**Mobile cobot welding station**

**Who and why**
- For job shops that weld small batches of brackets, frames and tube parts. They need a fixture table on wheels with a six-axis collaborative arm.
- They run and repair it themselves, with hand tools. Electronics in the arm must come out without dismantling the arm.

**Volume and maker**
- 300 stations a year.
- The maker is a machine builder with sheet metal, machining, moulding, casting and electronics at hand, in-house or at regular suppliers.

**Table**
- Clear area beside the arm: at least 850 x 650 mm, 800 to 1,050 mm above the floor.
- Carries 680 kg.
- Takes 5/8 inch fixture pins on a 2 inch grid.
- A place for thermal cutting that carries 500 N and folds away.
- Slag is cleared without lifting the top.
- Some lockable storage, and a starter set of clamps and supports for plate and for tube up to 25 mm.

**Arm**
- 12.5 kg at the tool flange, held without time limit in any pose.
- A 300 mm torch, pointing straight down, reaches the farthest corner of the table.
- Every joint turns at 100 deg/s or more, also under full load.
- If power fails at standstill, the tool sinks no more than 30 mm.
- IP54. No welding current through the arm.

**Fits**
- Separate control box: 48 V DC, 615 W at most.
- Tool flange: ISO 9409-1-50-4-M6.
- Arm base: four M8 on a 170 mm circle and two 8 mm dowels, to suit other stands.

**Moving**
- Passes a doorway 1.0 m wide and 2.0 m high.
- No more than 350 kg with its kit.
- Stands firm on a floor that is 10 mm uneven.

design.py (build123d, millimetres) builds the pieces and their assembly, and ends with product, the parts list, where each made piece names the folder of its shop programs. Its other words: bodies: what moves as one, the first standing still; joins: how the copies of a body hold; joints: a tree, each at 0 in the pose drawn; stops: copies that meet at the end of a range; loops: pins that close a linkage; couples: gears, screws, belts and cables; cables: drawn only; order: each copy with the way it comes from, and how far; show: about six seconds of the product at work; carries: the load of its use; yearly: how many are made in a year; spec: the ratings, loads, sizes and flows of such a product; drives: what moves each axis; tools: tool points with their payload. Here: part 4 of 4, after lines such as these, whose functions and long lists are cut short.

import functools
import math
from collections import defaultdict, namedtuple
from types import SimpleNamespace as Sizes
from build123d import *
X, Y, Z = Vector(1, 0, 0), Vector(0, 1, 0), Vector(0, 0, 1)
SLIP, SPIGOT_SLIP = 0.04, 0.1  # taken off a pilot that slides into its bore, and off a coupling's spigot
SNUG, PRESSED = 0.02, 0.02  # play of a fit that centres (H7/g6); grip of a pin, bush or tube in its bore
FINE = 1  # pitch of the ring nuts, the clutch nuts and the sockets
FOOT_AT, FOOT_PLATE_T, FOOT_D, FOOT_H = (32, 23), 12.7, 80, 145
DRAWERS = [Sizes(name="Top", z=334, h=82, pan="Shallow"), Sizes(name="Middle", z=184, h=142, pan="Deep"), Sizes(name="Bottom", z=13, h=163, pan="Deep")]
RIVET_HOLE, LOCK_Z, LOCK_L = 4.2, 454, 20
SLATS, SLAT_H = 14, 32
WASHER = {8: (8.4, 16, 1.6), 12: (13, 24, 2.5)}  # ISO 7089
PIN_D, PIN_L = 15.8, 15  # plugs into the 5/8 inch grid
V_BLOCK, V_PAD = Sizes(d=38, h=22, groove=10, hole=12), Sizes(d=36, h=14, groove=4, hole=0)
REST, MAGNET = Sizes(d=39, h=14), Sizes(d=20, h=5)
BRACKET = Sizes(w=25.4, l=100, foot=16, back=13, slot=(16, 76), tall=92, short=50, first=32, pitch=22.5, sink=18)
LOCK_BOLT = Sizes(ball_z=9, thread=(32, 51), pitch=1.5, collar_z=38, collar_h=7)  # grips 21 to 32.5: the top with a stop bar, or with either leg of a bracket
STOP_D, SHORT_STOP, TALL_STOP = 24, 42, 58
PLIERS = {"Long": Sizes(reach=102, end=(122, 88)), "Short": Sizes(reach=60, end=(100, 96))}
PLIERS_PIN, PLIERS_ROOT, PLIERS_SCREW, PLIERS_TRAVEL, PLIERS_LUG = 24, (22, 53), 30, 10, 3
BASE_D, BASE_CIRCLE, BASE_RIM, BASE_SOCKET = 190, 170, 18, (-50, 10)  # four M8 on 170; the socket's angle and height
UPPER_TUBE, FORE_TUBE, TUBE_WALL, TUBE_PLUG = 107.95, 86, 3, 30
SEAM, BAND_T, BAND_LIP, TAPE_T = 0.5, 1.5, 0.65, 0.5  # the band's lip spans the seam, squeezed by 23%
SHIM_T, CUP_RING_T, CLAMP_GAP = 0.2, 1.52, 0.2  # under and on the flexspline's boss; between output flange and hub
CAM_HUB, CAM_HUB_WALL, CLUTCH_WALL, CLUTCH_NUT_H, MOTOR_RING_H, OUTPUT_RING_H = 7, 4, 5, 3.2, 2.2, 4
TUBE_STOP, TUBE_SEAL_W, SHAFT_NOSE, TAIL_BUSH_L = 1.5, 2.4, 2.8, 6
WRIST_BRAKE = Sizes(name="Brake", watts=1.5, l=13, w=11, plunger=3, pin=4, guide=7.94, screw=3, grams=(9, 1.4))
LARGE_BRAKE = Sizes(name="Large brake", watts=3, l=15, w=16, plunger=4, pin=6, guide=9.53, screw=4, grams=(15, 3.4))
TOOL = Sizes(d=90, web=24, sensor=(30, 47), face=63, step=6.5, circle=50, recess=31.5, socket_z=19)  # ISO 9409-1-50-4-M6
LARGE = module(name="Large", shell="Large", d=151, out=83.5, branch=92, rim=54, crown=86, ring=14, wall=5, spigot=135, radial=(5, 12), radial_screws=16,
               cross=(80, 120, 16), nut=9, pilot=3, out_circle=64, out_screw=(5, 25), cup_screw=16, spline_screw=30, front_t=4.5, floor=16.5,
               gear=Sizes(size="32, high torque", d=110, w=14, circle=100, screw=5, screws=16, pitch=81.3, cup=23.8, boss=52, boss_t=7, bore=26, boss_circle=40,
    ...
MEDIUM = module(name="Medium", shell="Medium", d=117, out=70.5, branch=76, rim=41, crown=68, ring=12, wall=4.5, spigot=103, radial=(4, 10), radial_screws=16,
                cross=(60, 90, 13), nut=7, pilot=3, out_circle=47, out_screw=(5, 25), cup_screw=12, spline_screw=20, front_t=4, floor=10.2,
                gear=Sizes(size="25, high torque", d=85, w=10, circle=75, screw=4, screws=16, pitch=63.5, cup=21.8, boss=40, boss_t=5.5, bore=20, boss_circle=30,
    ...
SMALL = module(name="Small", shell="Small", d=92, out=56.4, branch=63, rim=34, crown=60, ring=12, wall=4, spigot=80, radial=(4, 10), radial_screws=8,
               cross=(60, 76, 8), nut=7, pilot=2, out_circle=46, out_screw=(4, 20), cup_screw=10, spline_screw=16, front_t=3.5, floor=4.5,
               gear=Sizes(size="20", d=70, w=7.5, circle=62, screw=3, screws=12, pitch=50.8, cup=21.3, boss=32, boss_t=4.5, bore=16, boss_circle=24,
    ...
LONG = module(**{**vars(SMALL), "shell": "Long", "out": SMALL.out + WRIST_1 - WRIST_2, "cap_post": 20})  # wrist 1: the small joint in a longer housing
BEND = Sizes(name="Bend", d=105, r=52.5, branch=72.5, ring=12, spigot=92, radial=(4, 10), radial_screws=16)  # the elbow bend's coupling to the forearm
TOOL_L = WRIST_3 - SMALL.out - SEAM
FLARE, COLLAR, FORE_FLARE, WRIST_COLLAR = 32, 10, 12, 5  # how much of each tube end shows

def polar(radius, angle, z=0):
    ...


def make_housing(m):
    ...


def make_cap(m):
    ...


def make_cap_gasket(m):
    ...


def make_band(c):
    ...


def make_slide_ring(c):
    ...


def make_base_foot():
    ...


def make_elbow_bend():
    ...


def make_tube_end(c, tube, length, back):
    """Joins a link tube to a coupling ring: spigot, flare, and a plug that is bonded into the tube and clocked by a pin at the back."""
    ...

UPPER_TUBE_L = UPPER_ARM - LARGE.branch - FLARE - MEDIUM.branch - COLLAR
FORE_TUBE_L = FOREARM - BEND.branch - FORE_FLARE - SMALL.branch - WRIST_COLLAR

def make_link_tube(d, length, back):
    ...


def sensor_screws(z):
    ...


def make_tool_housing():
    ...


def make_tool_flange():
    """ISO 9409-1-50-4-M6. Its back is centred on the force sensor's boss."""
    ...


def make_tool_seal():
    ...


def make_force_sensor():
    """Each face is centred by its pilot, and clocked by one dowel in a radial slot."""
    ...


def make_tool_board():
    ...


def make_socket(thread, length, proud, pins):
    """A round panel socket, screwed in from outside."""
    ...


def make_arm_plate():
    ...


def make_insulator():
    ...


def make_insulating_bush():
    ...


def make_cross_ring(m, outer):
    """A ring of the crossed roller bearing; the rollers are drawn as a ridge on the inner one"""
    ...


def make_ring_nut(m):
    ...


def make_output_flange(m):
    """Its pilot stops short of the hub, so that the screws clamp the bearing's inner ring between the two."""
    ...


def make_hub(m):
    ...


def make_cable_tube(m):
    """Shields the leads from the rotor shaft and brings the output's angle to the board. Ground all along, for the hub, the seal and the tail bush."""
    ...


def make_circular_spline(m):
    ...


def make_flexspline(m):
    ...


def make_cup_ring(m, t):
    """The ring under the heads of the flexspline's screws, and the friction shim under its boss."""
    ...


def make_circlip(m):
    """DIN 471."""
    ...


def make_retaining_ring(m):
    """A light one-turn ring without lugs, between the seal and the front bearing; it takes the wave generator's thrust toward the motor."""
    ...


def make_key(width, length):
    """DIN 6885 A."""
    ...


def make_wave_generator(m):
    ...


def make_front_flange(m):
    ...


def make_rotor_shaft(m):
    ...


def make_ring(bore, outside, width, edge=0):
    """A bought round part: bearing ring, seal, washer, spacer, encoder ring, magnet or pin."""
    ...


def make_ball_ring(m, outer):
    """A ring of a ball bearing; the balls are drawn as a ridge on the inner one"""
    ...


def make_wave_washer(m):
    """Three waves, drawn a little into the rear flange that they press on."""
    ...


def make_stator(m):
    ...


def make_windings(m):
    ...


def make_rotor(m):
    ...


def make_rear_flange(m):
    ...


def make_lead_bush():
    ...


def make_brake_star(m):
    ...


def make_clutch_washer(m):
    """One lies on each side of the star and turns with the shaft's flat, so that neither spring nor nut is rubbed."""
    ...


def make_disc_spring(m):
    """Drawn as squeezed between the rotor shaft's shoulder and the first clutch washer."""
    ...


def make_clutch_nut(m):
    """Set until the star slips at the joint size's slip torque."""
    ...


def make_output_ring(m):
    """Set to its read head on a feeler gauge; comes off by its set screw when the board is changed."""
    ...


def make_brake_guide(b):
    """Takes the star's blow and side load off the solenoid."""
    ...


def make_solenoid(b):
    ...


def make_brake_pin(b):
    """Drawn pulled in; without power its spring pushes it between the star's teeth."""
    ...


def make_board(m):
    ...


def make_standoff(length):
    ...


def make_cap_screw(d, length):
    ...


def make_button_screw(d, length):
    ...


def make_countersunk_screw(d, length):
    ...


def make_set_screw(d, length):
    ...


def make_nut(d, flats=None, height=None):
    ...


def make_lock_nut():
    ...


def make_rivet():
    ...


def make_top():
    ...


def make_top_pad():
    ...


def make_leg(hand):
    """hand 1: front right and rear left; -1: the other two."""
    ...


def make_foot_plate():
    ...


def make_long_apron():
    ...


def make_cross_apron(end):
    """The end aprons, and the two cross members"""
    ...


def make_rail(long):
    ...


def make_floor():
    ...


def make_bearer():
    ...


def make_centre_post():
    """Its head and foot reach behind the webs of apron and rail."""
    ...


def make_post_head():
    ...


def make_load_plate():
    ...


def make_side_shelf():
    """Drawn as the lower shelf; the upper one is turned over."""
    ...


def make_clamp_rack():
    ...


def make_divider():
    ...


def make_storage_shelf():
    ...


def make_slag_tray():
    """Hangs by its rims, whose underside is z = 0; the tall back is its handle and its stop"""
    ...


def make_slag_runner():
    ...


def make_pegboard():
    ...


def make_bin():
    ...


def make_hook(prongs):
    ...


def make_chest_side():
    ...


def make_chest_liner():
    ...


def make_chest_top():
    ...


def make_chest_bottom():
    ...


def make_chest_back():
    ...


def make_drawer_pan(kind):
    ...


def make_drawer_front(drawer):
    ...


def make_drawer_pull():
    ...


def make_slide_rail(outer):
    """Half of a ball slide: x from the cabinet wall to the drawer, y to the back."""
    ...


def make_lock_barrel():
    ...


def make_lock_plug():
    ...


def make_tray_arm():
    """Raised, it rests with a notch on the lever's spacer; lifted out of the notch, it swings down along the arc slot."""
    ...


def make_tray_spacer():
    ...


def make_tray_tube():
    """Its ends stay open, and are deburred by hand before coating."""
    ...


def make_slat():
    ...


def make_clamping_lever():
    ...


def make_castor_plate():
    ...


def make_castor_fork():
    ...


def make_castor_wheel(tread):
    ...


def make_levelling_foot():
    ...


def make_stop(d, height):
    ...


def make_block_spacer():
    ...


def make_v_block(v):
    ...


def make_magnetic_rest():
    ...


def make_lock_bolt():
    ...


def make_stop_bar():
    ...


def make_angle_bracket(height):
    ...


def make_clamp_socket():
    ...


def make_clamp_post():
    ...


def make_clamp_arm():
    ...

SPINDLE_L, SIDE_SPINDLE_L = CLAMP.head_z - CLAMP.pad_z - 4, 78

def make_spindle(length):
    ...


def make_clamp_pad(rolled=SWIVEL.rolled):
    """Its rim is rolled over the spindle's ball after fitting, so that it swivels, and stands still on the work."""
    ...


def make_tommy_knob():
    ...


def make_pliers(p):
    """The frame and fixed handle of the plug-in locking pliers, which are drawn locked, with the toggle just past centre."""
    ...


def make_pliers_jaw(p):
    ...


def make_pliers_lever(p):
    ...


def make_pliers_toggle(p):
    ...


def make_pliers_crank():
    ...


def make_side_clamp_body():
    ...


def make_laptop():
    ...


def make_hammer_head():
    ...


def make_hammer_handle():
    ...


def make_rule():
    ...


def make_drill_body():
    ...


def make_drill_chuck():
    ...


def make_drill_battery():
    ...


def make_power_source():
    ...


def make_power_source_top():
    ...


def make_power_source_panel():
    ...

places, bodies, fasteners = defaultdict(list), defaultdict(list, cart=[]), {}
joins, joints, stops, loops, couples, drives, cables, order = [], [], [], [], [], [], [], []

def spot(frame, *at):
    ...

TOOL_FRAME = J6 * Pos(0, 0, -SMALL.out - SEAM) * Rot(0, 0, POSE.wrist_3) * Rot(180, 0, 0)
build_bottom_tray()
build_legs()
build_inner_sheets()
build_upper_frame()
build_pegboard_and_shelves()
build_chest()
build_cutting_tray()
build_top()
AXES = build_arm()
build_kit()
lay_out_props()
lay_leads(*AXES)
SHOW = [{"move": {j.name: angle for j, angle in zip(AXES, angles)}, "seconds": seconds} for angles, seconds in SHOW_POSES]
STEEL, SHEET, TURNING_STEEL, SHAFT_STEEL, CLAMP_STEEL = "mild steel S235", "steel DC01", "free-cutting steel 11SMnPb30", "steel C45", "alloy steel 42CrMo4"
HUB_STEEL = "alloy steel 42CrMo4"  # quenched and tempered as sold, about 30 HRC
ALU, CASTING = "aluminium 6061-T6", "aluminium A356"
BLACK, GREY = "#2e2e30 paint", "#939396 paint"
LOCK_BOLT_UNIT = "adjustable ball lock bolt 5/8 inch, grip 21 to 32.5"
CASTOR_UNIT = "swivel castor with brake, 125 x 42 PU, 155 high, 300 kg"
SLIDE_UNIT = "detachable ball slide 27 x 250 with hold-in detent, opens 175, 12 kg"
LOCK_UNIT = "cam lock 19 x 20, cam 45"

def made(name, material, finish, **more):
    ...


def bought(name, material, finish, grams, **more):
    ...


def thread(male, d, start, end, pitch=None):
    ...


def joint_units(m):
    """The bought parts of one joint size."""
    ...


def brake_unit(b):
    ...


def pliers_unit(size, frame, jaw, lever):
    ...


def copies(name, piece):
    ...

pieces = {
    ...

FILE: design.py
    **made("Base foot", ALU, GREY, threads=[thread(False, 12, *[polar(BASE_D / 2 - deep, *BASE_SOCKET) for deep in (0, 14)], FINE)]),
    **made("Large housing", CASTING, GREY, threads=[thread(False, LARGE.thread, Z * -LARGE.out, Z * (LARGE.nut - 2 - LARGE.out), FINE)]),
    **made("Medium housing", CASTING, GREY, threads=[thread(False, MEDIUM.thread, Z * -MEDIUM.out, Z * (MEDIUM.nut - 2 - MEDIUM.out), FINE)]),
    **made("Long housing", CASTING, GREY, threads=[thread(False, LONG.thread, Z * -LONG.out, Z * (LONG.nut - 2 - LONG.out), FINE)]),
    **made("Small housing", CASTING, GREY, threads=[thread(False, SMALL.thread, Z * -SMALL.out, Z * (SMALL.nut - 2 - SMALL.out), FINE)]),
    **made("Elbow bend", CASTING, GREY),
    **made("Shoulder flare", ALU, GREY),
    **made("Elbow collar", ALU, GREY),
    **made("Forearm flare", ALU, GREY),
    **made("Wrist collar", ALU, GREY),
    **made("Upper arm tube", "aluminium 6063-T6", GREY),
    **made("Forearm tube", "aluminium 6063-T6", GREY),
    **made("Tool housing", ALU, GREY, threads=[thread(False, 8, *[(TOOL.d / 2 - deep, 0, TOOL.socket_z) for deep in (0, 9)], FINE)]),
    **made("Tool flange", "aluminium 7075-T6", "aluminium"),
    **made("Tool board", "FR4", "green"),
    **made("Brake guide", SHAFT_STEEL, "blackened steel"),
    **made("Large brake guide", SHAFT_STEEL, "blackened steel"),
    **made("Large seam band", "rubber NBR", "#3c3c3e rubber"),
    **made("Large cap", "PC-ABS", "#a9d6f0 plastic"),
    **made("Large ring nut", SHAFT_STEEL, "blackened steel", threads=[thread(True, LARGE.thread, Z * 0.3, Z * (LARGE.nut - 0.8), FINE)]),
    **made("Large output flange", "aluminium 7075-T6", "aluminium"),
    **made("Large output hub", HUB_STEEL, "steel"),
    **made("Large cable tube", "stainless steel 304", "stainless steel"),
    **made("Large front flange", ALU, "aluminium"),
    **made("Large rear flange", ALU, "aluminium"),
    **made("Large rotor shaft", SHAFT_STEEL, "steel", threads=[thread(True, LARGE.journal, Z * (LARGE.clutch_s - 1), Z * LARGE.motor_ring_s, FINE)]),
    **made("Large brake star", "spring steel", "steel"),
    **made("Large clutch washer", "spring steel", "steel"),
    **made("Large board", "FR4", "green"),
    **made("Medium seam band", "rubber NBR", "#3c3c3e rubber"),
    **made("Medium cap", "PC-ABS", "#a9d6f0 plastic"),
    **made("Medium ring nut", SHAFT_STEEL, "blackened steel", threads=[thread(True, MEDIUM.thread, Z * 0.3, Z * (MEDIUM.nut - 0.8), FINE)]),
    **made("Medium output flange", "aluminium 7075-T6", "aluminium"),
    **made("Medium output hub", HUB_STEEL, "steel"),
    **made("Medium cable tube", "stainless steel 304", "stainless steel"),
    **made("Medium front flange", ALU, "aluminium"),
    **made("Medium rear flange", ALU, "aluminium"),
    **made("Medium rotor shaft", SHAFT_STEEL, "steel", threads=[thread(True, MEDIUM.journal, Z * (MEDIUM.clutch_s - 1), Z * MEDIUM.motor_ring_s, FINE)]),
    **made("Medium brake star", "spring steel", "steel"),
    **made("Medium clutch washer", "spring steel", "steel"),
    **made("Medium board", "FR4", "green"),
    **made("Small seam band", "rubber NBR", "#3c3c3e rubber"),
    **made("Small cap", "PC-ABS", "#a9d6f0 plastic"),
    **made("Small ring nut", SHAFT_STEEL, "blackened steel", threads=[thread(True, SMALL.thread, Z * 0.3, Z * (SMALL.nut - 0.8), FINE)]),
    **made("Small output flange", "aluminium 7075-T6", "aluminium"),
    **made("Small output hub", SHAFT_STEEL, "steel"),
    **made("Small cable tube", "stainless steel 304", "stainless steel"),
    **made("Small front flange", ALU, "aluminium"),
    **made("Small rear flange", ALU, "aluminium"),
    **made("Small rotor shaft", SHAFT_STEEL, "steel", threads=[thread(True, SMALL.journal, Z * (SMALL.clutch_s - 1), Z * SMALL.motor_ring_s, FINE)]),
    **made("Small brake star", "spring steel", "steel"),
    **made("Small clutch washer", "spring steel", "steel"),
    **made("Small board", "FR4", "green"),
    **made("Bend seam band", "rubber NBR", "#3c3c3e rubber"),
    **made("Bearer", STEEL, BLACK),
    **made("Large cup ring", SHAFT_STEEL, "steel"),
    **made("Large clutch nut", SHAFT_STEEL, "steel", threads=[thread(False, LARGE.journal, Z * 0, Z * CLUTCH_NUT_H, FINE)]),
    **made("Large cap gasket", "foam", "grey foam"),
    **made("Medium cup ring", SHAFT_STEEL, "steel"),
    **made("Medium clutch nut", SHAFT_STEEL, "steel", threads=[thread(False, MEDIUM.journal, Z * 0, Z * CLUTCH_NUT_H, FINE)]),
    **made("Medium cap gasket", "foam", "grey foam"),
    **made("Small cup ring", SHAFT_STEEL, "steel"),
    **made("Small clutch nut", SHAFT_STEEL, "steel", threads=[thread(False, SMALL.journal, Z * 0, Z * CLUTCH_NUT_H, FINE)]),
    **made("Small cap gasket", "foam", "grey foam"),
    **joint_units(LARGE), **joint_units(MEDIUM), **joint_units(SMALL),
    "Large slide ring": bought(f"PTFE guide ring {LARGE.d - 3} x {LARGE.ring} x {TAPE_T}, split", "PTFE", "white plastic", 4, flexible=True),
    "Medium slide ring": bought(f"PTFE guide ring {MEDIUM.d - 3} x {MEDIUM.ring} x {TAPE_T}, split", "PTFE", "white plastic", 4, flexible=True),
    "Small slide ring": bought(f"PTFE guide ring {SMALL.d - 3} x {SMALL.ring} x {TAPE_T}, split", "PTFE", "white plastic", 4, flexible=True),
    "Bend slide ring": bought(f"PTFE guide ring {BEND.d - 3} x {BEND.ring} x {TAPE_T}, split", "PTFE", "white plastic", 4, flexible=True),
    **brake_unit(WRIST_BRAKE), **brake_unit(LARGE_BRAKE),
    "Key 3x3x12": bought("parallel key DIN 6885 A 3 x 3 x 12", "steel C45", "steel", 0.8),
    "Key 2x2x10": bought("parallel key DIN 6885 A 2 x 2 x 10", "steel C45", "steel", 0.3),
    "Tool seal": bought("O-ring 71 x 2.5, 40 Shore A", "silicone", "black rubber", 1.3),
    "Standoff M3x5": bought("hexagon standoff M3 x 5, male 5", "brass", "nickel", 1.2, threads=[thread(True, 3, Z * 0, Z * -5), thread(False, 3, Z * 5, Z * 0.6)]),
    "Standoff M3x13": bought("hexagon standoff M3 x 13, male 5", "brass", "nickel", 2.5, threads=[thread(True, 3, Z * 0, Z * -5), thread(False, 3, Z * 13, Z * 6)]),
    "Standoff M3x20": bought("hexagon standoff M3 x 20, male 5", "brass", "nickel", 3.7, threads=[thread(True, 3, Z * 0, Z * -5), thread(False, 3, Z * 20, Z * 13)]),
    "Lead bush": bought("split push-in grommet for a 10 mm hole", "rubber EPDM", "black rubber", 0.25),
    "Force sensor": bought("six-axis force and torque sensor 68 x 17, 24 V, RS-485, IP65, with lead and plug", "aluminium", "aluminium", 170, threads=[thread(False, 4, p, p + Z * 11.5) for p in sensor_screws(TOOL.sensor[0])]),
    "Base socket": bought("M12 hybrid panel socket, 2 power pins 63 V 16 A, 4 signal pins", "brass", "black plastic", 14, threads=[thread(True, 12, Z * 0, Z * -12, FINE)]),
    "Tool socket": bought("M8 panel socket, 8 pins", "brass", "nickel", 6, threads=[thread(True, 8, Z * 0, Z * -8, FINE)]),
    "Dowel pin 8x20": {"bought": "ISO2338 8x20"},
    "Dowel pin 6x16": {"bought": "ISO2338 6x16"},
    "Dowel pin 5x16": {"bought": "ISO2338 5x16"},
    "Dowel pin 4x12": {"bought": "ISO2338 4x12"},
    "Dowel pin 4x10": {"bought": "ISO2338 4x10"},
    "Dowel pin 4x6": {"bought": "ISO2338 4x6"},
    "Washer M8": {"bought": "ISO7089 M8", "finish": "blackened steel"},
    "Washer M12": {"bought": "ISO7089 M12"},
    "Lock nut M8": {"bought": "ISO7040 M8"},
    "Insulating bush": bought("insulating shoulder bush for M12", "phenolic laminate", "black plastic", 3),
    "Load plate": bought("self-adhesive plate 120 x 36, engraved: rolling 200 kg at most, on the feet 680 kg", "aluminium", "aluminium", 12),
    "Nut M6": {"bought": "ISO4032 M6"},
    "Nut M8": {"bought": "ISO4032 M8"},
    "Nut M16": {"bought": "ISO4032 M16"},
    "Weld nut M8": bought("weld nut DIN 929 M8", "mild steel", "steel", 6, threads=[thread(False, 8, Z * 0, Z * 6.5)]),
    "Rivet": {"bought": "RIVET 4x2.21"},
    "Clamping lever": bought("adjustable clamping lever M8 x 25, lever 92 mm", "zinc die casting", "black paint", 150, threads=[thread(True, 8, Z * 0, Z * -25)]),
    "Castor plate": bought(CASTOR_UNIT, "zinc steel", "zinc steel", 304),
    "Castor fork": bought(CASTOR_UNIT, "zinc steel", "zinc steel", 583),
    "Castor wheel": bought(CASTOR_UNIT, "PP", "grey plastic", 200),
    "Castor tread": bought(CASTOR_UNIT, "polyurethane", "#b5281e plastic", 160),
    "Levelling foot": bought("levelling foot M16, steel base 80, 800 kg", "zinc steel", "chrome", 480, threads=[thread(True, 16, Z * 31, Z * FOOT_H)]),
    "Single hook": bought("pegboard hook, single, 80 mm", "zinc steel", "chrome", 25),
    "Double hook": bought("pegboard hook, double, 80 mm", "zinc steel", "chrome", 50),
    "Slide outer rail": bought(SLIDE_UNIT, "zinc steel", "zinc steel", 75),
    "Slide inner rail": bought(SLIDE_UNIT, "zinc steel", "zinc steel", 56),
    "Lock barrel": bought(LOCK_UNIT, "zinc die-cast", "chrome", 22, threads=[thread(True, 19, Z * 0, Z * -LOCK_L, 1)]),
    "Lock plug": bought(LOCK_UNIT, "zinc die-cast", "chrome", 24),
    "Lock nut": bought(LOCK_UNIT, "zinc steel", "zinc steel", 3, threads=[thread(False, 19, Z * 0, Z * 3, 1)]),
    "Lock bolt": bought(LOCK_BOLT_UNIT, "steel", "#6a6a6c paint", 115, threads=[thread(True, PIN_D, *[Z * z for z in LOCK_BOLT.thread], LOCK_BOLT.pitch)]),
    "Lock bolt collar": bought(LOCK_BOLT_UNIT, "steel", "#6a6a6c paint", 12, threads=[thread(False, PIN_D, Z * 0, Z * LOCK_BOLT.collar_h, LOCK_BOLT.pitch)]),
    "Magnet": bought("ferrite disc magnet 20 x 5", "ferrite", "black", 8),
    "Long tommy bar": {"bought": "ISO2338 5x80"},
    "Short tommy bar": {"bought": "ISO2338 5x32"},
    "Tommy bar knob": bought("press-on steel ball knob 8, bore 5", "steel", "steel", 1.4),
    **pliers_unit("Long", 250, 150, 70), **pliers_unit("Short", 240, 115, 60),
    "Laptop": bought("laptop", "plastic", "#38383a plastic", 1400, prop=True),
    "Hammer head": bought("hammer", "steel", "#55555a paint", 300, prop=True),
    "Hammer handle": bought("hammer", "ash", "walnut", 80, prop=True),
    "Rule": bought("steel rule 300", "steel", "steel", 120, prop=True),
    "Drill body": bought("cordless drill", "plastic", "#f5cf00 plastic", 800, prop=True),
    "Drill chuck": bought("cordless drill", "steel", "black plastic", 250, prop=True),
    "Drill battery": bought("cordless drill", "plastic", "black plastic", 400, prop=True),
    "Power source": bought("portable welding power source", "plastic", "#303032 plastic", 7500, prop=True),
    "Power source top": bought("portable welding power source", "plastic", "#d02c14 plastic", 250, prop=True),
    "Power source panel": bought("portable welding power source", "plastic", "#d02c14 plastic", 150, prop=True),
}

if __name__ == "__main__":
    assembly = Compound(children=[
        *copies("Top", make_top()),  # Top
        *copies("Top pad", make_top_pad()),  # Top pad
        *copies("Foot plate", make_foot_plate()),  # Foot plate
        *copies("Right leg", make_leg(1)),  # Right leg
        *copies("Left leg", make_leg(-1)),  # Left leg
        *copies("Long apron", make_long_apron()),  # Long apron
        *copies("End apron", make_cross_apron(end=True)),  # End apron
        *copies("Cross member", make_cross_apron(end=False)),  # Cross member
        *copies("Long rail", make_rail(long=True)),  # Long rail
        *copies("End rail", make_rail(long=False)),  # End rail
        *copies("Floor", make_floor()),  # Floor
        *copies("Centre post", make_centre_post()),  # Centre post
        *copies("Post head", make_post_head()),  # Post head
        *copies("Side shelf", make_side_shelf()),  # Side shelf
        *copies("Clamp rack", make_clamp_rack()),  # Clamp rack
        *copies("Divider", make_divider()),  # Divider
        *copies("Storage shelf", make_storage_shelf()),  # Storage shelf
        *copies("Slag tray", make_slag_tray()),  # Slag tray
        *copies("Slag runner", make_slag_runner()),  # Slag runner
        *copies("Pegboard", make_pegboard()),  # Pegboard
        *copies("Bin", make_bin()),  # Bin
        *copies("Chest side", make_chest_side()),  # Chest side
        *copies("Chest liner", make_chest_liner()),  # Chest liner
        *copies("Chest top", make_chest_top()),  # Chest top
        *copies("Chest bottom", make_chest_bottom()),  # Chest bottom
        *copies("Chest back", make_chest_back()),  # Chest back
        *copies("Shallow drawer pan", make_drawer_pan("Shallow")),  # Shallow drawer pan
        *copies("Deep drawer pan", make_drawer_pan("Deep")),  # Deep drawer pan
        *copies("Top drawer front", make_drawer_front(DRAWERS[0])),  # Top drawer front
        *copies("Middle drawer front", make_drawer_front(DRAWERS[1])),  # Middle drawer front
        *copies("Bottom drawer front", make_drawer_front(DRAWERS[2])),  # Bottom drawer front
        *copies("Drawer pull", make_drawer_pull()),  # Drawer pull
        *copies("Tray arm", make_tray_arm()),  # Tray arm
        *copies("Slat", make_slat()),  # Slat
        *copies("Tray tube", make_tray_tube()),  # Tray tube
        *copies("Short stop", make_stop(STOP_D, SHORT_STOP)),  # Short stop
        *copies("Tall stop", make_stop(STOP_D, TALL_STOP)),  # Tall stop
        *copies("Locating pin", make_stop(20, 36)),  # Locating pin
        *copies("Block spacer", make_block_spacer()),  # Block spacer
        *copies("Magnetic rest", make_magnetic_rest()),  # Magnetic rest
        *copies("V block", make_v_block(V_BLOCK)),  # V block
        *copies("V pad", make_v_block(V_PAD)),  # V pad
        *copies("Stop bar", make_stop_bar()),  # Stop bar
        *copies("Tall angle bracket", make_angle_bracket(BRACKET.tall)),  # Tall angle bracket
        *copies("Short angle bracket", make_angle_bracket(BRACKET.short)),  # Short angle bracket
        *copies("Clamp socket", make_clamp_socket()),  # Clamp socket
        *copies("Clamp post", make_clamp_post()),  # Clamp post
        *copies("Clamp arm", make_clamp_arm()),  # Clamp arm
        *copies("Clamp spindle", make_spindle(SPINDLE_L)),  # Clamp spindle
        *copies("Side spindle", make_spindle(SIDE_SPINDLE_L)),  # Side spindle
        *copies("Clamp pad", make_clamp_pad()),  # Clamp pad
        *copies("Side clamp body", make_side_clamp_body()),  # Side clamp body
        *copies("Arm plate", make_arm_plate()),  # Arm plate
        *copies("Insulator", make_insulator()),  # Insulator
        *copies("Base foot", make_base_foot()),  # Base foot
        *copies("Large housing", make_housing(LARGE)),  # Large housing
        *copies("Medium housing", make_housing(MEDIUM)),  # Medium housing
        *copies("Long housing", make_housing(LONG)),  # Long housing
        *copies("Small housing", make_housing(SMALL)),  # Small housing
        *copies("Elbow bend", make_elbow_bend()),  # Elbow bend
        *copies("Shoulder flare", make_tube_end(LARGE, UPPER_TUBE, FLARE, -Y)),  # Shoulder flare
        *copies("Elbow collar", make_tube_end(MEDIUM, UPPER_TUBE, COLLAR, Y)),  # Elbow collar
        *copies("Forearm flare", make_tube_end(BEND, FORE_TUBE, FORE_FLARE, Y)),  # Forearm flare
        *copies("Wrist collar", make_tube_end(SMALL, FORE_TUBE, WRIST_COLLAR, Y)),  # Wrist collar
        *copies("Upper arm tube", make_link_tube(UPPER_TUBE, UPPER_TUBE_L, -Y)),  # Upper arm tube
        *copies("Forearm tube", make_link_tube(FORE_TUBE, FORE_TUBE_L, Y)),  # Forearm tube
        *copies("Tool housing", make_tool_housing()),  # Tool housing
        *copies("Tool flange", make_tool_flange()),  # Tool flange
        *copies("Tool board", make_tool_board()),  # Tool board
        *copies("Brake guide", make_brake_guide(WRIST_BRAKE)),  # Brake guide
        *copies("Large brake guide", make_brake_guide(LARGE_BRAKE)),  # Large brake guide
        *copies("Large seam band", make_band(LARGE)),  # Large seam band
        *copies("Large cap", make_cap(LARGE)),  # Large cap
        *copies("Large ring nut", make_ring_nut(LARGE)),  # Large ring nut
        *copies("Large output flange", make_output_flange(LARGE)),  # Large output flange
        *copies("Large output hub", make_hub(LARGE)),  # Large output hub
        *copies("Large cable tube", make_cable_tube(LARGE)),  # Large cable tube
        *copies("Large front flange", make_front_flange(LARGE)),  # Large front flange
        *copies("Large rear flange", make_rear_flange(LARGE)),  # Large rear flange
        *copies("Large rotor shaft", make_rotor_shaft(LARGE)),  # Large rotor shaft
        *copies("Large brake star", make_brake_star(LARGE)),  # Large brake star
        *copies("Large clutch washer", make_clutch_washer(LARGE)),  # Large clutch washer
        *copies("Large board", make_board(LARGE)),  # Large board
        *copies("Medium seam band", make_band(MEDIUM)),  # Medium seam band
        *copies("Medium cap", make_cap(MEDIUM)),  # Medium cap
        *copies("Medium ring nut", make_ring_nut(MEDIUM)),  # Medium ring nut
        *copies("Medium output flange", make_output_flange(MEDIUM)),  # Medium output flange
        *copies("Medium output hub", make_hub(MEDIUM)),  # Medium output hub
        *copies("Medium cable tube", make_cable_tube(MEDIUM)),  # Medium cable tube
        *copies("Medium front flange", make_front_flange(MEDIUM)),  # Medium front flange
        *copies("Medium rear flange", make_rear_flange(MEDIUM)),  # Medium rear flange
        *copies("Medium rotor shaft", make_rotor_shaft(MEDIUM)),  # Medium rotor shaft
        *copies("Medium brake star", make_brake_star(MEDIUM)),  # Medium brake star
        *copies("Medium clutch washer", make_clutch_washer(MEDIUM)),  # Medium clutch washer
        *copies("Medium board", make_board(MEDIUM)),  # Medium board
        *copies("Small seam band", make_band(SMALL)),  # Small seam band
        *copies("Small cap", make_cap(SMALL)),  # Small cap
        *copies("Small ring nut", make_ring_nut(SMALL)),  # Small ring nut
        *copies("Small output flange", make_output_flange(SMALL)),  # Small output flange
        *copies("Small output hub", make_hub(SMALL)),  # Small output hub
        *copies("Small cable tube", make_cable_tube(SMALL)),  # Small cable tube
        *copies("Small front flange", make_front_flange(SMALL)),  # Small front flange
        *copies("Small rear flange", make_rear_flange(SMALL)),  # Small rear flange
        *copies("Small rotor shaft", make_rotor_shaft(SMALL)),  # Small rotor shaft
        *copies("Small brake star", make_brake_star(SMALL)),  # Small brake star
        *copies("Small clutch washer", make_clutch_washer(SMALL)),  # Small clutch washer
        *copies("Small board", make_board(SMALL)),  # Small board
        *copies("Bend seam band", make_band(BEND)),  # Bend seam band
        *copies("Bearer", make_bearer()),  # Bearer
        *copies("Large cup ring", make_cup_ring(LARGE, CUP_RING_T)),  # Large cup ring
        *copies("Large clutch nut", make_clutch_nut(LARGE)),  # Large clutch nut
        *copies("Large cap gasket", make_cap_gasket(LARGE)),  # Large cap gasket
        *copies("Medium cup ring", make_cup_ring(MEDIUM, CUP_RING_T)),  # Medium cup ring
        *copies("Medium clutch nut", make_clutch_nut(MEDIUM)),  # Medium clutch nut
        *copies("Medium cap gasket", make_cap_gasket(MEDIUM)),  # Medium cap gasket
        *copies("Small cup ring", make_cup_ring(SMALL, CUP_RING_T)),  # Small cup ring
        *copies("Small clutch nut", make_clutch_nut(SMALL)),  # Small clutch nut
        *copies("Small cap gasket", make_cap_gasket(SMALL)),  # Small cap gasket
        *copies("Large slide ring", make_slide_ring(LARGE)),  # Large slide ring
        *copies("Large cross roller outer ring", make_cross_ring(LARGE, outer=True)),  # Large cross roller outer ring
        *copies("Large cross roller inner ring", make_cross_ring(LARGE, outer=False)),  # Large cross roller inner ring
        *copies("Large circular spline", make_circular_spline(LARGE)),  # Large circular spline
        *copies("Large flexspline", make_flexspline(LARGE)),  # Large flexspline
        *copies("Large wave generator", make_wave_generator(LARGE)),  # Large wave generator
        *copies("Large stator", make_stator(LARGE)),  # Large stator
        *copies("Large windings", make_windings(LARGE)),  # Large windings
        *copies("Large rotor", make_rotor(LARGE)),  # Large rotor
        *copies("Large bearing outer ring", make_ball_ring(LARGE, outer=True)),  # Large bearing outer ring
        *copies("Large bearing inner ring", make_ball_ring(LARGE, outer=False)),  # Large bearing inner ring
        *copies("Large shaft seal", make_ring(LARGE.ball[0], *LARGE.seal, 0.3)),  # Large shaft seal
        *copies("Large tube seal", make_ring(LARGE.tube.d, LARGE.tube_seal, TUBE_SEAL_W, 0.3)),  # Large tube seal
        *copies("Large tail bush", make_ring(LARGE.tube.d + SLIP, LARGE.tube.bush + PRESSED, TAIL_BUSH_L, 0.3)),  # Large tail bush
        *copies("Large friction shim", make_cup_ring(LARGE, SHIM_T)),  # Large friction shim
        *copies("Large circlip", make_circlip(LARGE)),  # Large circlip
        *copies("Large retaining ring", make_retaining_ring(LARGE)),  # Large retaining ring
        *copies("Large wave washer", make_wave_washer(LARGE)),  # Large wave washer
        *copies("Large disc spring", make_disc_spring(LARGE)),  # Large disc spring
        *copies("Large motor encoder ring", make_ring(LARGE.ring_seat, LARGE.encoder, MOTOR_RING_H, 0.2)),  # Large motor encoder ring
        *copies("Large output encoder ring", make_output_ring(LARGE)),  # Large output encoder ring
        *copies("Medium slide ring", make_slide_ring(MEDIUM)),  # Medium slide ring
        *copies("Medium cross roller outer ring", make_cross_ring(MEDIUM, outer=True)),  # Medium cross roller outer ring
        *copies("Medium cross roller inner ring", make_cross_ring(MEDIUM, outer=False)),  # Medium cross roller inner ring
        *copies("Medium circular spline", make_circular_spline(MEDIUM)),  # Medium circular spline
        *copies("Medium flexspline", make_flexspline(MEDIUM)),  # Medium flexspline
        *copies("Medium wave generator", make_wave_generator(MEDIUM)),  # Medium wave generator
        *copies("Medium stator", make_stator(MEDIUM)),  # Medium stator
        *copies("Medium windings", make_windings(MEDIUM)),  # Medium windings
        *copies("Medium rotor", make_rotor(MEDIUM)),  # Medium rotor
        *copies("Medium bearing outer ring", make_ball_ring(MEDIUM, outer=True)),  # Medium bearing outer ring
        *copies("Medium bearing inner ring", make_ball_ring(MEDIUM, outer=False)),  # Medium bearing inner ring
        *copies("Medium shaft seal", make_ring(MEDIUM.ball[0], *MEDIUM.seal, 0.3)),  # Medium shaft seal
        *copies("Medium tube seal", make_ring(MEDIUM.tube.d, MEDIUM.tube_seal, TUBE_SEAL_W, 0.3)),  # Medium tube seal
        *copies("Medium tail bush", make_ring(MEDIUM.tube.d + SLIP, MEDIUM.tube.bush + PRESSED, TAIL_BUSH_L, 0.3)),  # Medium tail bush
        *copies("Medium friction shim", make_cup_ring(MEDIUM, SHIM_T)),  # Medium friction shim
        *copies("Medium circlip", make_circlip(MEDIUM)),  # Medium circlip
        *copies("Medium retaining ring", make_retaining_ring(MEDIUM)),  # Medium retaining ring
        *copies("Medium wave washer", make_wave_washer(MEDIUM)),  # Medium wave washer
        *copies("Medium disc spring", make_disc_spring(MEDIUM)),  # Medium disc spring
        *copies("Medium motor encoder ring", make_ring(MEDIUM.ring_seat, MEDIUM.encoder, MOTOR_RING_H, 0.2)),  # Medium motor encoder ring
        *copies("Medium output encoder ring", make_output_ring(MEDIUM)),  # Medium output encoder ring
        *copies("Small slide ring", make_slide_ring(SMALL)),  # Small slide ring
        *copies("Small cross roller outer ring", make_cross_ring(SMALL, outer=True)),  # Small cross roller outer ring
        *copies("Small cross roller inner ring", make_cross_ring(SMALL, outer=False)),  # Small cross roller inner ring
        *copies("Small circular spline", make_circular_spline(SMALL)),  # Small circular spline
        *copies("Small flexspline", make_flexspline(SMALL)),  # Small flexspline
        *copies("Small wave generator", make_wave_generator(SMALL)),  # Small wave generator
        *copies("Small stator", make_stator(SMALL)),  # Small stator
        *copies("Small windings", make_windings(SMALL)),  # Small windings
        *copies("Small rotor", make_rotor(SMALL)),  # Small rotor
        *copies("Small bearing outer ring", make_ball_ring(SMALL, outer=True)),  # Small bearing outer ring
        *copies("Small bearing inner ring", make_ball_ring(SMALL, outer=False)),  # Small bearing inner ring
        *copies("Small shaft seal", make_ring(SMALL.ball[0], *SMALL.seal, 0.3)),  # Small shaft seal
        *copies("Small tube seal", make_ring(SMALL.tube.d, SMALL.tube_seal, TUBE_SEAL_W, 0.3)),  # Small tube seal
        *copies("Small tail bush", make_ring(SMALL.tube.d + SLIP, SMALL.tube.bush + PRESSED, TAIL_BUSH_L, 0.3)),  # Small tail bush
        *copies("Small friction shim", make_cup_ring(SMALL, SHIM_T)),  # Small friction shim
        *copies("Small circlip", make_circlip(SMALL)),  # Small circlip
        *copies("Small retaining ring", make_retaining_ring(SMALL)),  # Small retaining ring
        *copies("Small wave washer", make_wave_washer(SMALL)),  # Small wave washer
        *copies("Small disc spring", make_disc_spring(SMALL)),  # Small disc spring
        *copies("Small motor encoder ring", make_ring(SMALL.ring_seat, SMALL.encoder, MOTOR_RING_H, 0.2)),  # Small motor encoder ring
        *copies("Small output encoder ring", make_output_ring(SMALL)),  # Small output encoder ring
        *copies("Bend slide ring", make_slide_ring(BEND)),  # Bend slide ring
        *copies("Brake solenoid", make_solenoid(WRIST_BRAKE)),  # Brake solenoid
        *copies("Large brake solenoid", make_solenoid(LARGE_BRAKE)),  # Large brake solenoid
        *copies("Brake pin", make_brake_pin(WRIST_BRAKE)),  # Brake pin
        *copies("Large brake pin", make_brake_pin(LARGE_BRAKE)),  # Large brake pin
        *copies("Key 3x3x12", make_key(*LARGE.key)),  # Key 3x3x12
        *copies("Key 2x2x10", make_key(*SMALL.key)),  # Key 2x2x10
        *copies("Tool seal", make_tool_seal()),  # Tool seal
        *copies("Standoff M3x5", make_standoff(5)),  # Standoff M3x5
        *copies("Standoff M3x13", make_standoff(13)),  # Standoff M3x13
        *copies("Standoff M3x20", make_standoff(20)),  # Standoff M3x20
        *copies("Lead bush", make_lead_bush()),  # Lead bush
        *copies("Force sensor", make_force_sensor()),  # Force sensor
        *copies("Base socket", make_socket(12, 12, 24, 6)),  # Base socket
        *copies("Tool socket", make_socket(8, 8, 9, 8)),  # Tool socket
        *copies("Dowel pin 8x20", make_ring(0, 8, 20, 0.5)),  # Dowel pin 8x20
        *copies("Dowel pin 6x16", make_ring(0, 6, 16, 0.5)),  # Dowel pin 6x16
        *copies("Dowel pin 5x16", make_ring(0, 5, 16, 0.5)),  # Dowel pin 5x16
        *copies("Dowel pin 4x12", make_ring(0, 4, 12, 0.5)),  # Dowel pin 4x12
        *copies("Dowel pin 4x10", make_ring(0, 4, 10, 0.5)),  # Dowel pin 4x10
        *copies("Dowel pin 4x6", make_ring(0, 4, 6, 0.5)),  # Dowel pin 4x6
        *copies("Washer M8", make_ring(*WASHER[8])),  # Washer M8
        *copies("Washer M12", make_ring(*WASHER[12])),  # Washer M12
        *copies("Lock nut M8", make_lock_nut()),  # Lock nut M8
        *copies("Insulating bush", make_insulating_bush()),  # Insulating bush
        *copies("Load plate", make_load_plate()),  # Load plate
        *copies("Nut M6", make_nut(6)),  # Nut M6
        *copies("Nut M8", make_nut(8)),  # Nut M8
        *copies("Nut M16", make_nut(16)),  # Nut M16
        *copies("Weld nut M8", make_nut(8, 14, 6.5)),  # Weld nut M8
        *copies("Rivet", make_rivet()),  # Rivet
        *copies("Tray spacer", make_tray_spacer()),  # Tray spacer
        *copies("Clamping lever", make_clamping_lever()),  # Clamping lever
        *copies("Castor plate", make_castor_plate()),  # Castor plate
        *copies("Castor fork", make_castor_fork()),  # Castor fork
        *copies("Castor wheel", make_castor_wheel(tread=False)),  # Castor wheel
        *copies("Castor tread", make_castor_wheel(tread=True)),  # Castor tread
        *copies("Levelling foot", make_levelling_foot()),  # Levelling foot
        *copies("Single hook", make_hook(1)),  # Single hook
        *copies("Double hook", make_hook(2)),  # Double hook
        *copies("Slide outer rail", make_slide_rail(outer=True)),  # Slide outer rail
        *copies("Slide inner rail", make_slide_rail(outer=False)),  # Slide inner rail
        *copies("Lock barrel", make_lock_barrel()),  # Lock barrel
        *copies("Lock plug", make_lock_plug()),  # Lock plug
        *copies("Lock nut", make_nut(19, 22, 3)),  # Lock nut
        *copies("Lock bolt", make_lock_bolt()),  # Lock bolt
        *copies("Lock bolt collar", make_ring(PIN_D, 23, LOCK_BOLT.collar_h, 0.5)),  # Lock bolt collar
        *copies("Tommy bar knob", make_tommy_knob()),  # Tommy bar knob
        *copies("Magnet", make_ring(0, MAGNET.d, MAGNET.h)),  # Magnet
        *copies("Long tommy bar", make_ring(0, 5, 80, 0.5)),  # Long tommy bar
        *copies("Short tommy bar", make_ring(0, 5, 32, 0.5)),  # Short tommy bar
        *copies("Long pliers", make_pliers(PLIERS["Long"])),  # Long pliers
        *copies("Long pliers jaw", make_pliers_jaw(PLIERS["Long"])),  # Long pliers jaw
        *copies("Long pliers lever", make_pliers_lever(PLIERS["Long"])),  # Long pliers lever
        *copies("Long pliers toggle", make_pliers_toggle(PLIERS["Long"])),  # Long pliers toggle
        *copies("Long pliers pin", make_stop(18, PLIERS_PIN)),  # Long pliers pin
        *copies("Long pliers crank", make_pliers_crank()),  # Long pliers crank
        *copies("Short pliers", make_pliers(PLIERS["Short"])),  # Short pliers
        *copies("Short pliers jaw", make_pliers_jaw(PLIERS["Short"])),  # Short pliers jaw
        *copies("Short pliers lever", make_pliers_lever(PLIERS["Short"])),  # Short pliers lever
        *copies("Short pliers toggle", make_pliers_toggle(PLIERS["Short"])),  # Short pliers toggle
        *copies("Short pliers pin", make_stop(18, PLIERS_PIN)),  # Short pliers pin
        *copies("Short pliers crank", make_pliers_crank()),  # Short pliers crank
        *copies("Laptop", make_laptop()),  # Laptop
        *copies("Hammer head", make_hammer_head()),  # Hammer head
        *copies("Hammer handle", make_hammer_handle()),  # Hammer handle
        *copies("Rule", make_rule()),  # Rule
        *copies("Drill body", make_drill_body()),  # Drill body
        *copies("Drill chuck", make_drill_chuck()),  # Drill chuck
        *copies("Drill battery", make_drill_battery()),  # Drill battery
        *copies("Power source", make_power_source()),  # Power source
        *copies("Power source top", make_power_source_top()),  # Power source top
        *copies("Power source panel", make_power_source_panel()),  # Power source panel
        *copies("Button screw M3x6", make_button_screw(3, 6)),  # Button screw M3x6
        *copies("Button screw M3x5", make_button_screw(3, 5)),  # Button screw M3x5
        *copies("Button screw M6x12", make_button_screw(6, 12)),  # Button screw M6x12
        *copies("Button screw M8x12", make_button_screw(8, 12)),  # Button screw M8x12
        *copies("Button screw M8x16", make_button_screw(8, 16)),  # Button screw M8x16
        *copies("Button screw M8x20", make_button_screw(8, 20)),  # Button screw M8x20
        *copies("Button screw M8x25", make_button_screw(8, 25)),  # Button screw M8x25
        *copies("Button screw M8x30", make_button_screw(8, 30)),  # Button screw M8x30
        *copies("Cap screw M12x45", make_cap_screw(12, 45)),  # Cap screw M12x45
        *copies("Cap screw M2.5x6", make_cap_screw(2.5, 6)),  # Cap screw M2.5x6
        *copies("Cap screw M3x10", make_cap_screw(3, 10)),  # Cap screw M3x10
        *copies("Cap screw M3x12", make_cap_screw(3, 12)),  # Cap screw M3x12
        *copies("Cap screw M3x16", make_cap_screw(3, 16)),  # Cap screw M3x16
        *copies("Cap screw M4x12", make_cap_screw(4, 12)),  # Cap screw M4x12
        *copies("Cap screw M4x10", make_cap_screw(4, 10)),  # Cap screw M4x10
        *copies("Cap screw M4x16", make_cap_screw(4, 16)),  # Cap screw M4x16
        *copies("Cap screw M4x20", make_cap_screw(4, 20)),  # Cap screw M4x20
        *copies("Cap screw M5x16", make_cap_screw(5, 16)),  # Cap screw M5x16
        *copies("Cap screw M5x25", make_cap_screw(5, 25)),  # Cap screw M5x25
        *copies("Cap screw M5x30", make_cap_screw(5, 30)),  # Cap screw M5x30
        *copies("Cap screw M8x35", make_cap_screw(8, 35)),  # Cap screw M8x35
        *copies("Countersunk screw M4x10", make_countersunk_screw(4, 10)),  # Countersunk screw M4x10

        *copies("Countersunk screw M5x12", make_countersunk_screw(5, 12)),  # Countersunk screw M5x12
        *copies("Countersunk screw M8x25", make_countersunk_screw(8, 25)),  # Countersunk screw M8x25
        *copies("Set screw M2.5x4", make_set_screw(2.5, 4)),  # Set screw M2.5x4
    ])

product = {
    "name": "Cobot welding cart workstation",
    "yearly": 300,
    "pieces": {**pieces, **fasteners},
    "bodies": bodies, "joins": joins, "joints": joints, "stops": stops, "loops": loops, "couples": couples, "drives": drives, "order": order,
    "tools": [{"on": "Tool flange-1", "at": spot(TOOL_FRAME, 0, 0, TOOL_L), "payload_kg": 12.5}],
    # 48 V DC, 7.3 A typical and 13 A at most: from the control box, which stands apart, to the base socket, and on the red and black leads from board to board.
    # The box holds the mains and 48 V fuses, the braking resistor, which stays on the arm's side of the contactor, and the two-channel stop circuit.
    # The white lead has the RS-485 pair and the two stop lines (48 V, 0.4 A, from the box's safety relay, never from the rail that the motors can feed).
    # Each RS-485 socket, the force sensor's too, has a TVS array from its pair to ground, ahead of the transceiver.
    # The stop button first has the motors brake; at standstill, or after 0.5 s, the relay opens both stop lines and the rail's contactor.
    # 12 V, 1 A: each joint board's first converter, fed by one stop line and enabled by the other, for its gate drivers and its brake solenoid.
    # Either line, when it opens, thus takes the torque off and drops the pins, whatever the controllers do.
    # 5 V, 0.25 A: each joint board's second converter, from the rail, for the read heads. 3.3 V, 0.1 A: a regulator on the 5 V, for controller and bus.
    # Each motor: its board's three-phase bridge, by three phase leads on 3, 2 or 1 pins of 10.5 A. Each brake: its board's low-side switch, by a two-core lead.
    # Each winding's thermistor: an input of its board, by a two-core lead; the board also reads its bridge's heat, the rail and the 12 V.
    # Both encoders of a joint: nonius read heads of 19 or 18 bits on its board, with no cable; the fine poles' field dies away before the other side's head.
    # 24 V, 1 A: the tool board's converter, from the rail, for the force sensor and the tool socket, which also has two outputs and four inputs; a lead to each.
    # The arm is earthed through the base socket's shell, and insulated from the top; the welding return is clamped to the top's overhanging edge.
    "cables": cables,
    "show": SHOW,
    "carries": [{"on": ["Top-1"], "newtons": 6670}, {"on": [f"Slat-{k + 1}" for k in range(SLATS)], "newtons": 500}],
    "spec": {"grams": 315000, "volts": 48, "watts": 615,  # cart and kit 213 kg, arm 33.5 kg; accessories and loose things are an estimate
             "mates": [["Tool flange-1", "PCD 50"], ["Base foot-1", "PCD 170"]]},
}
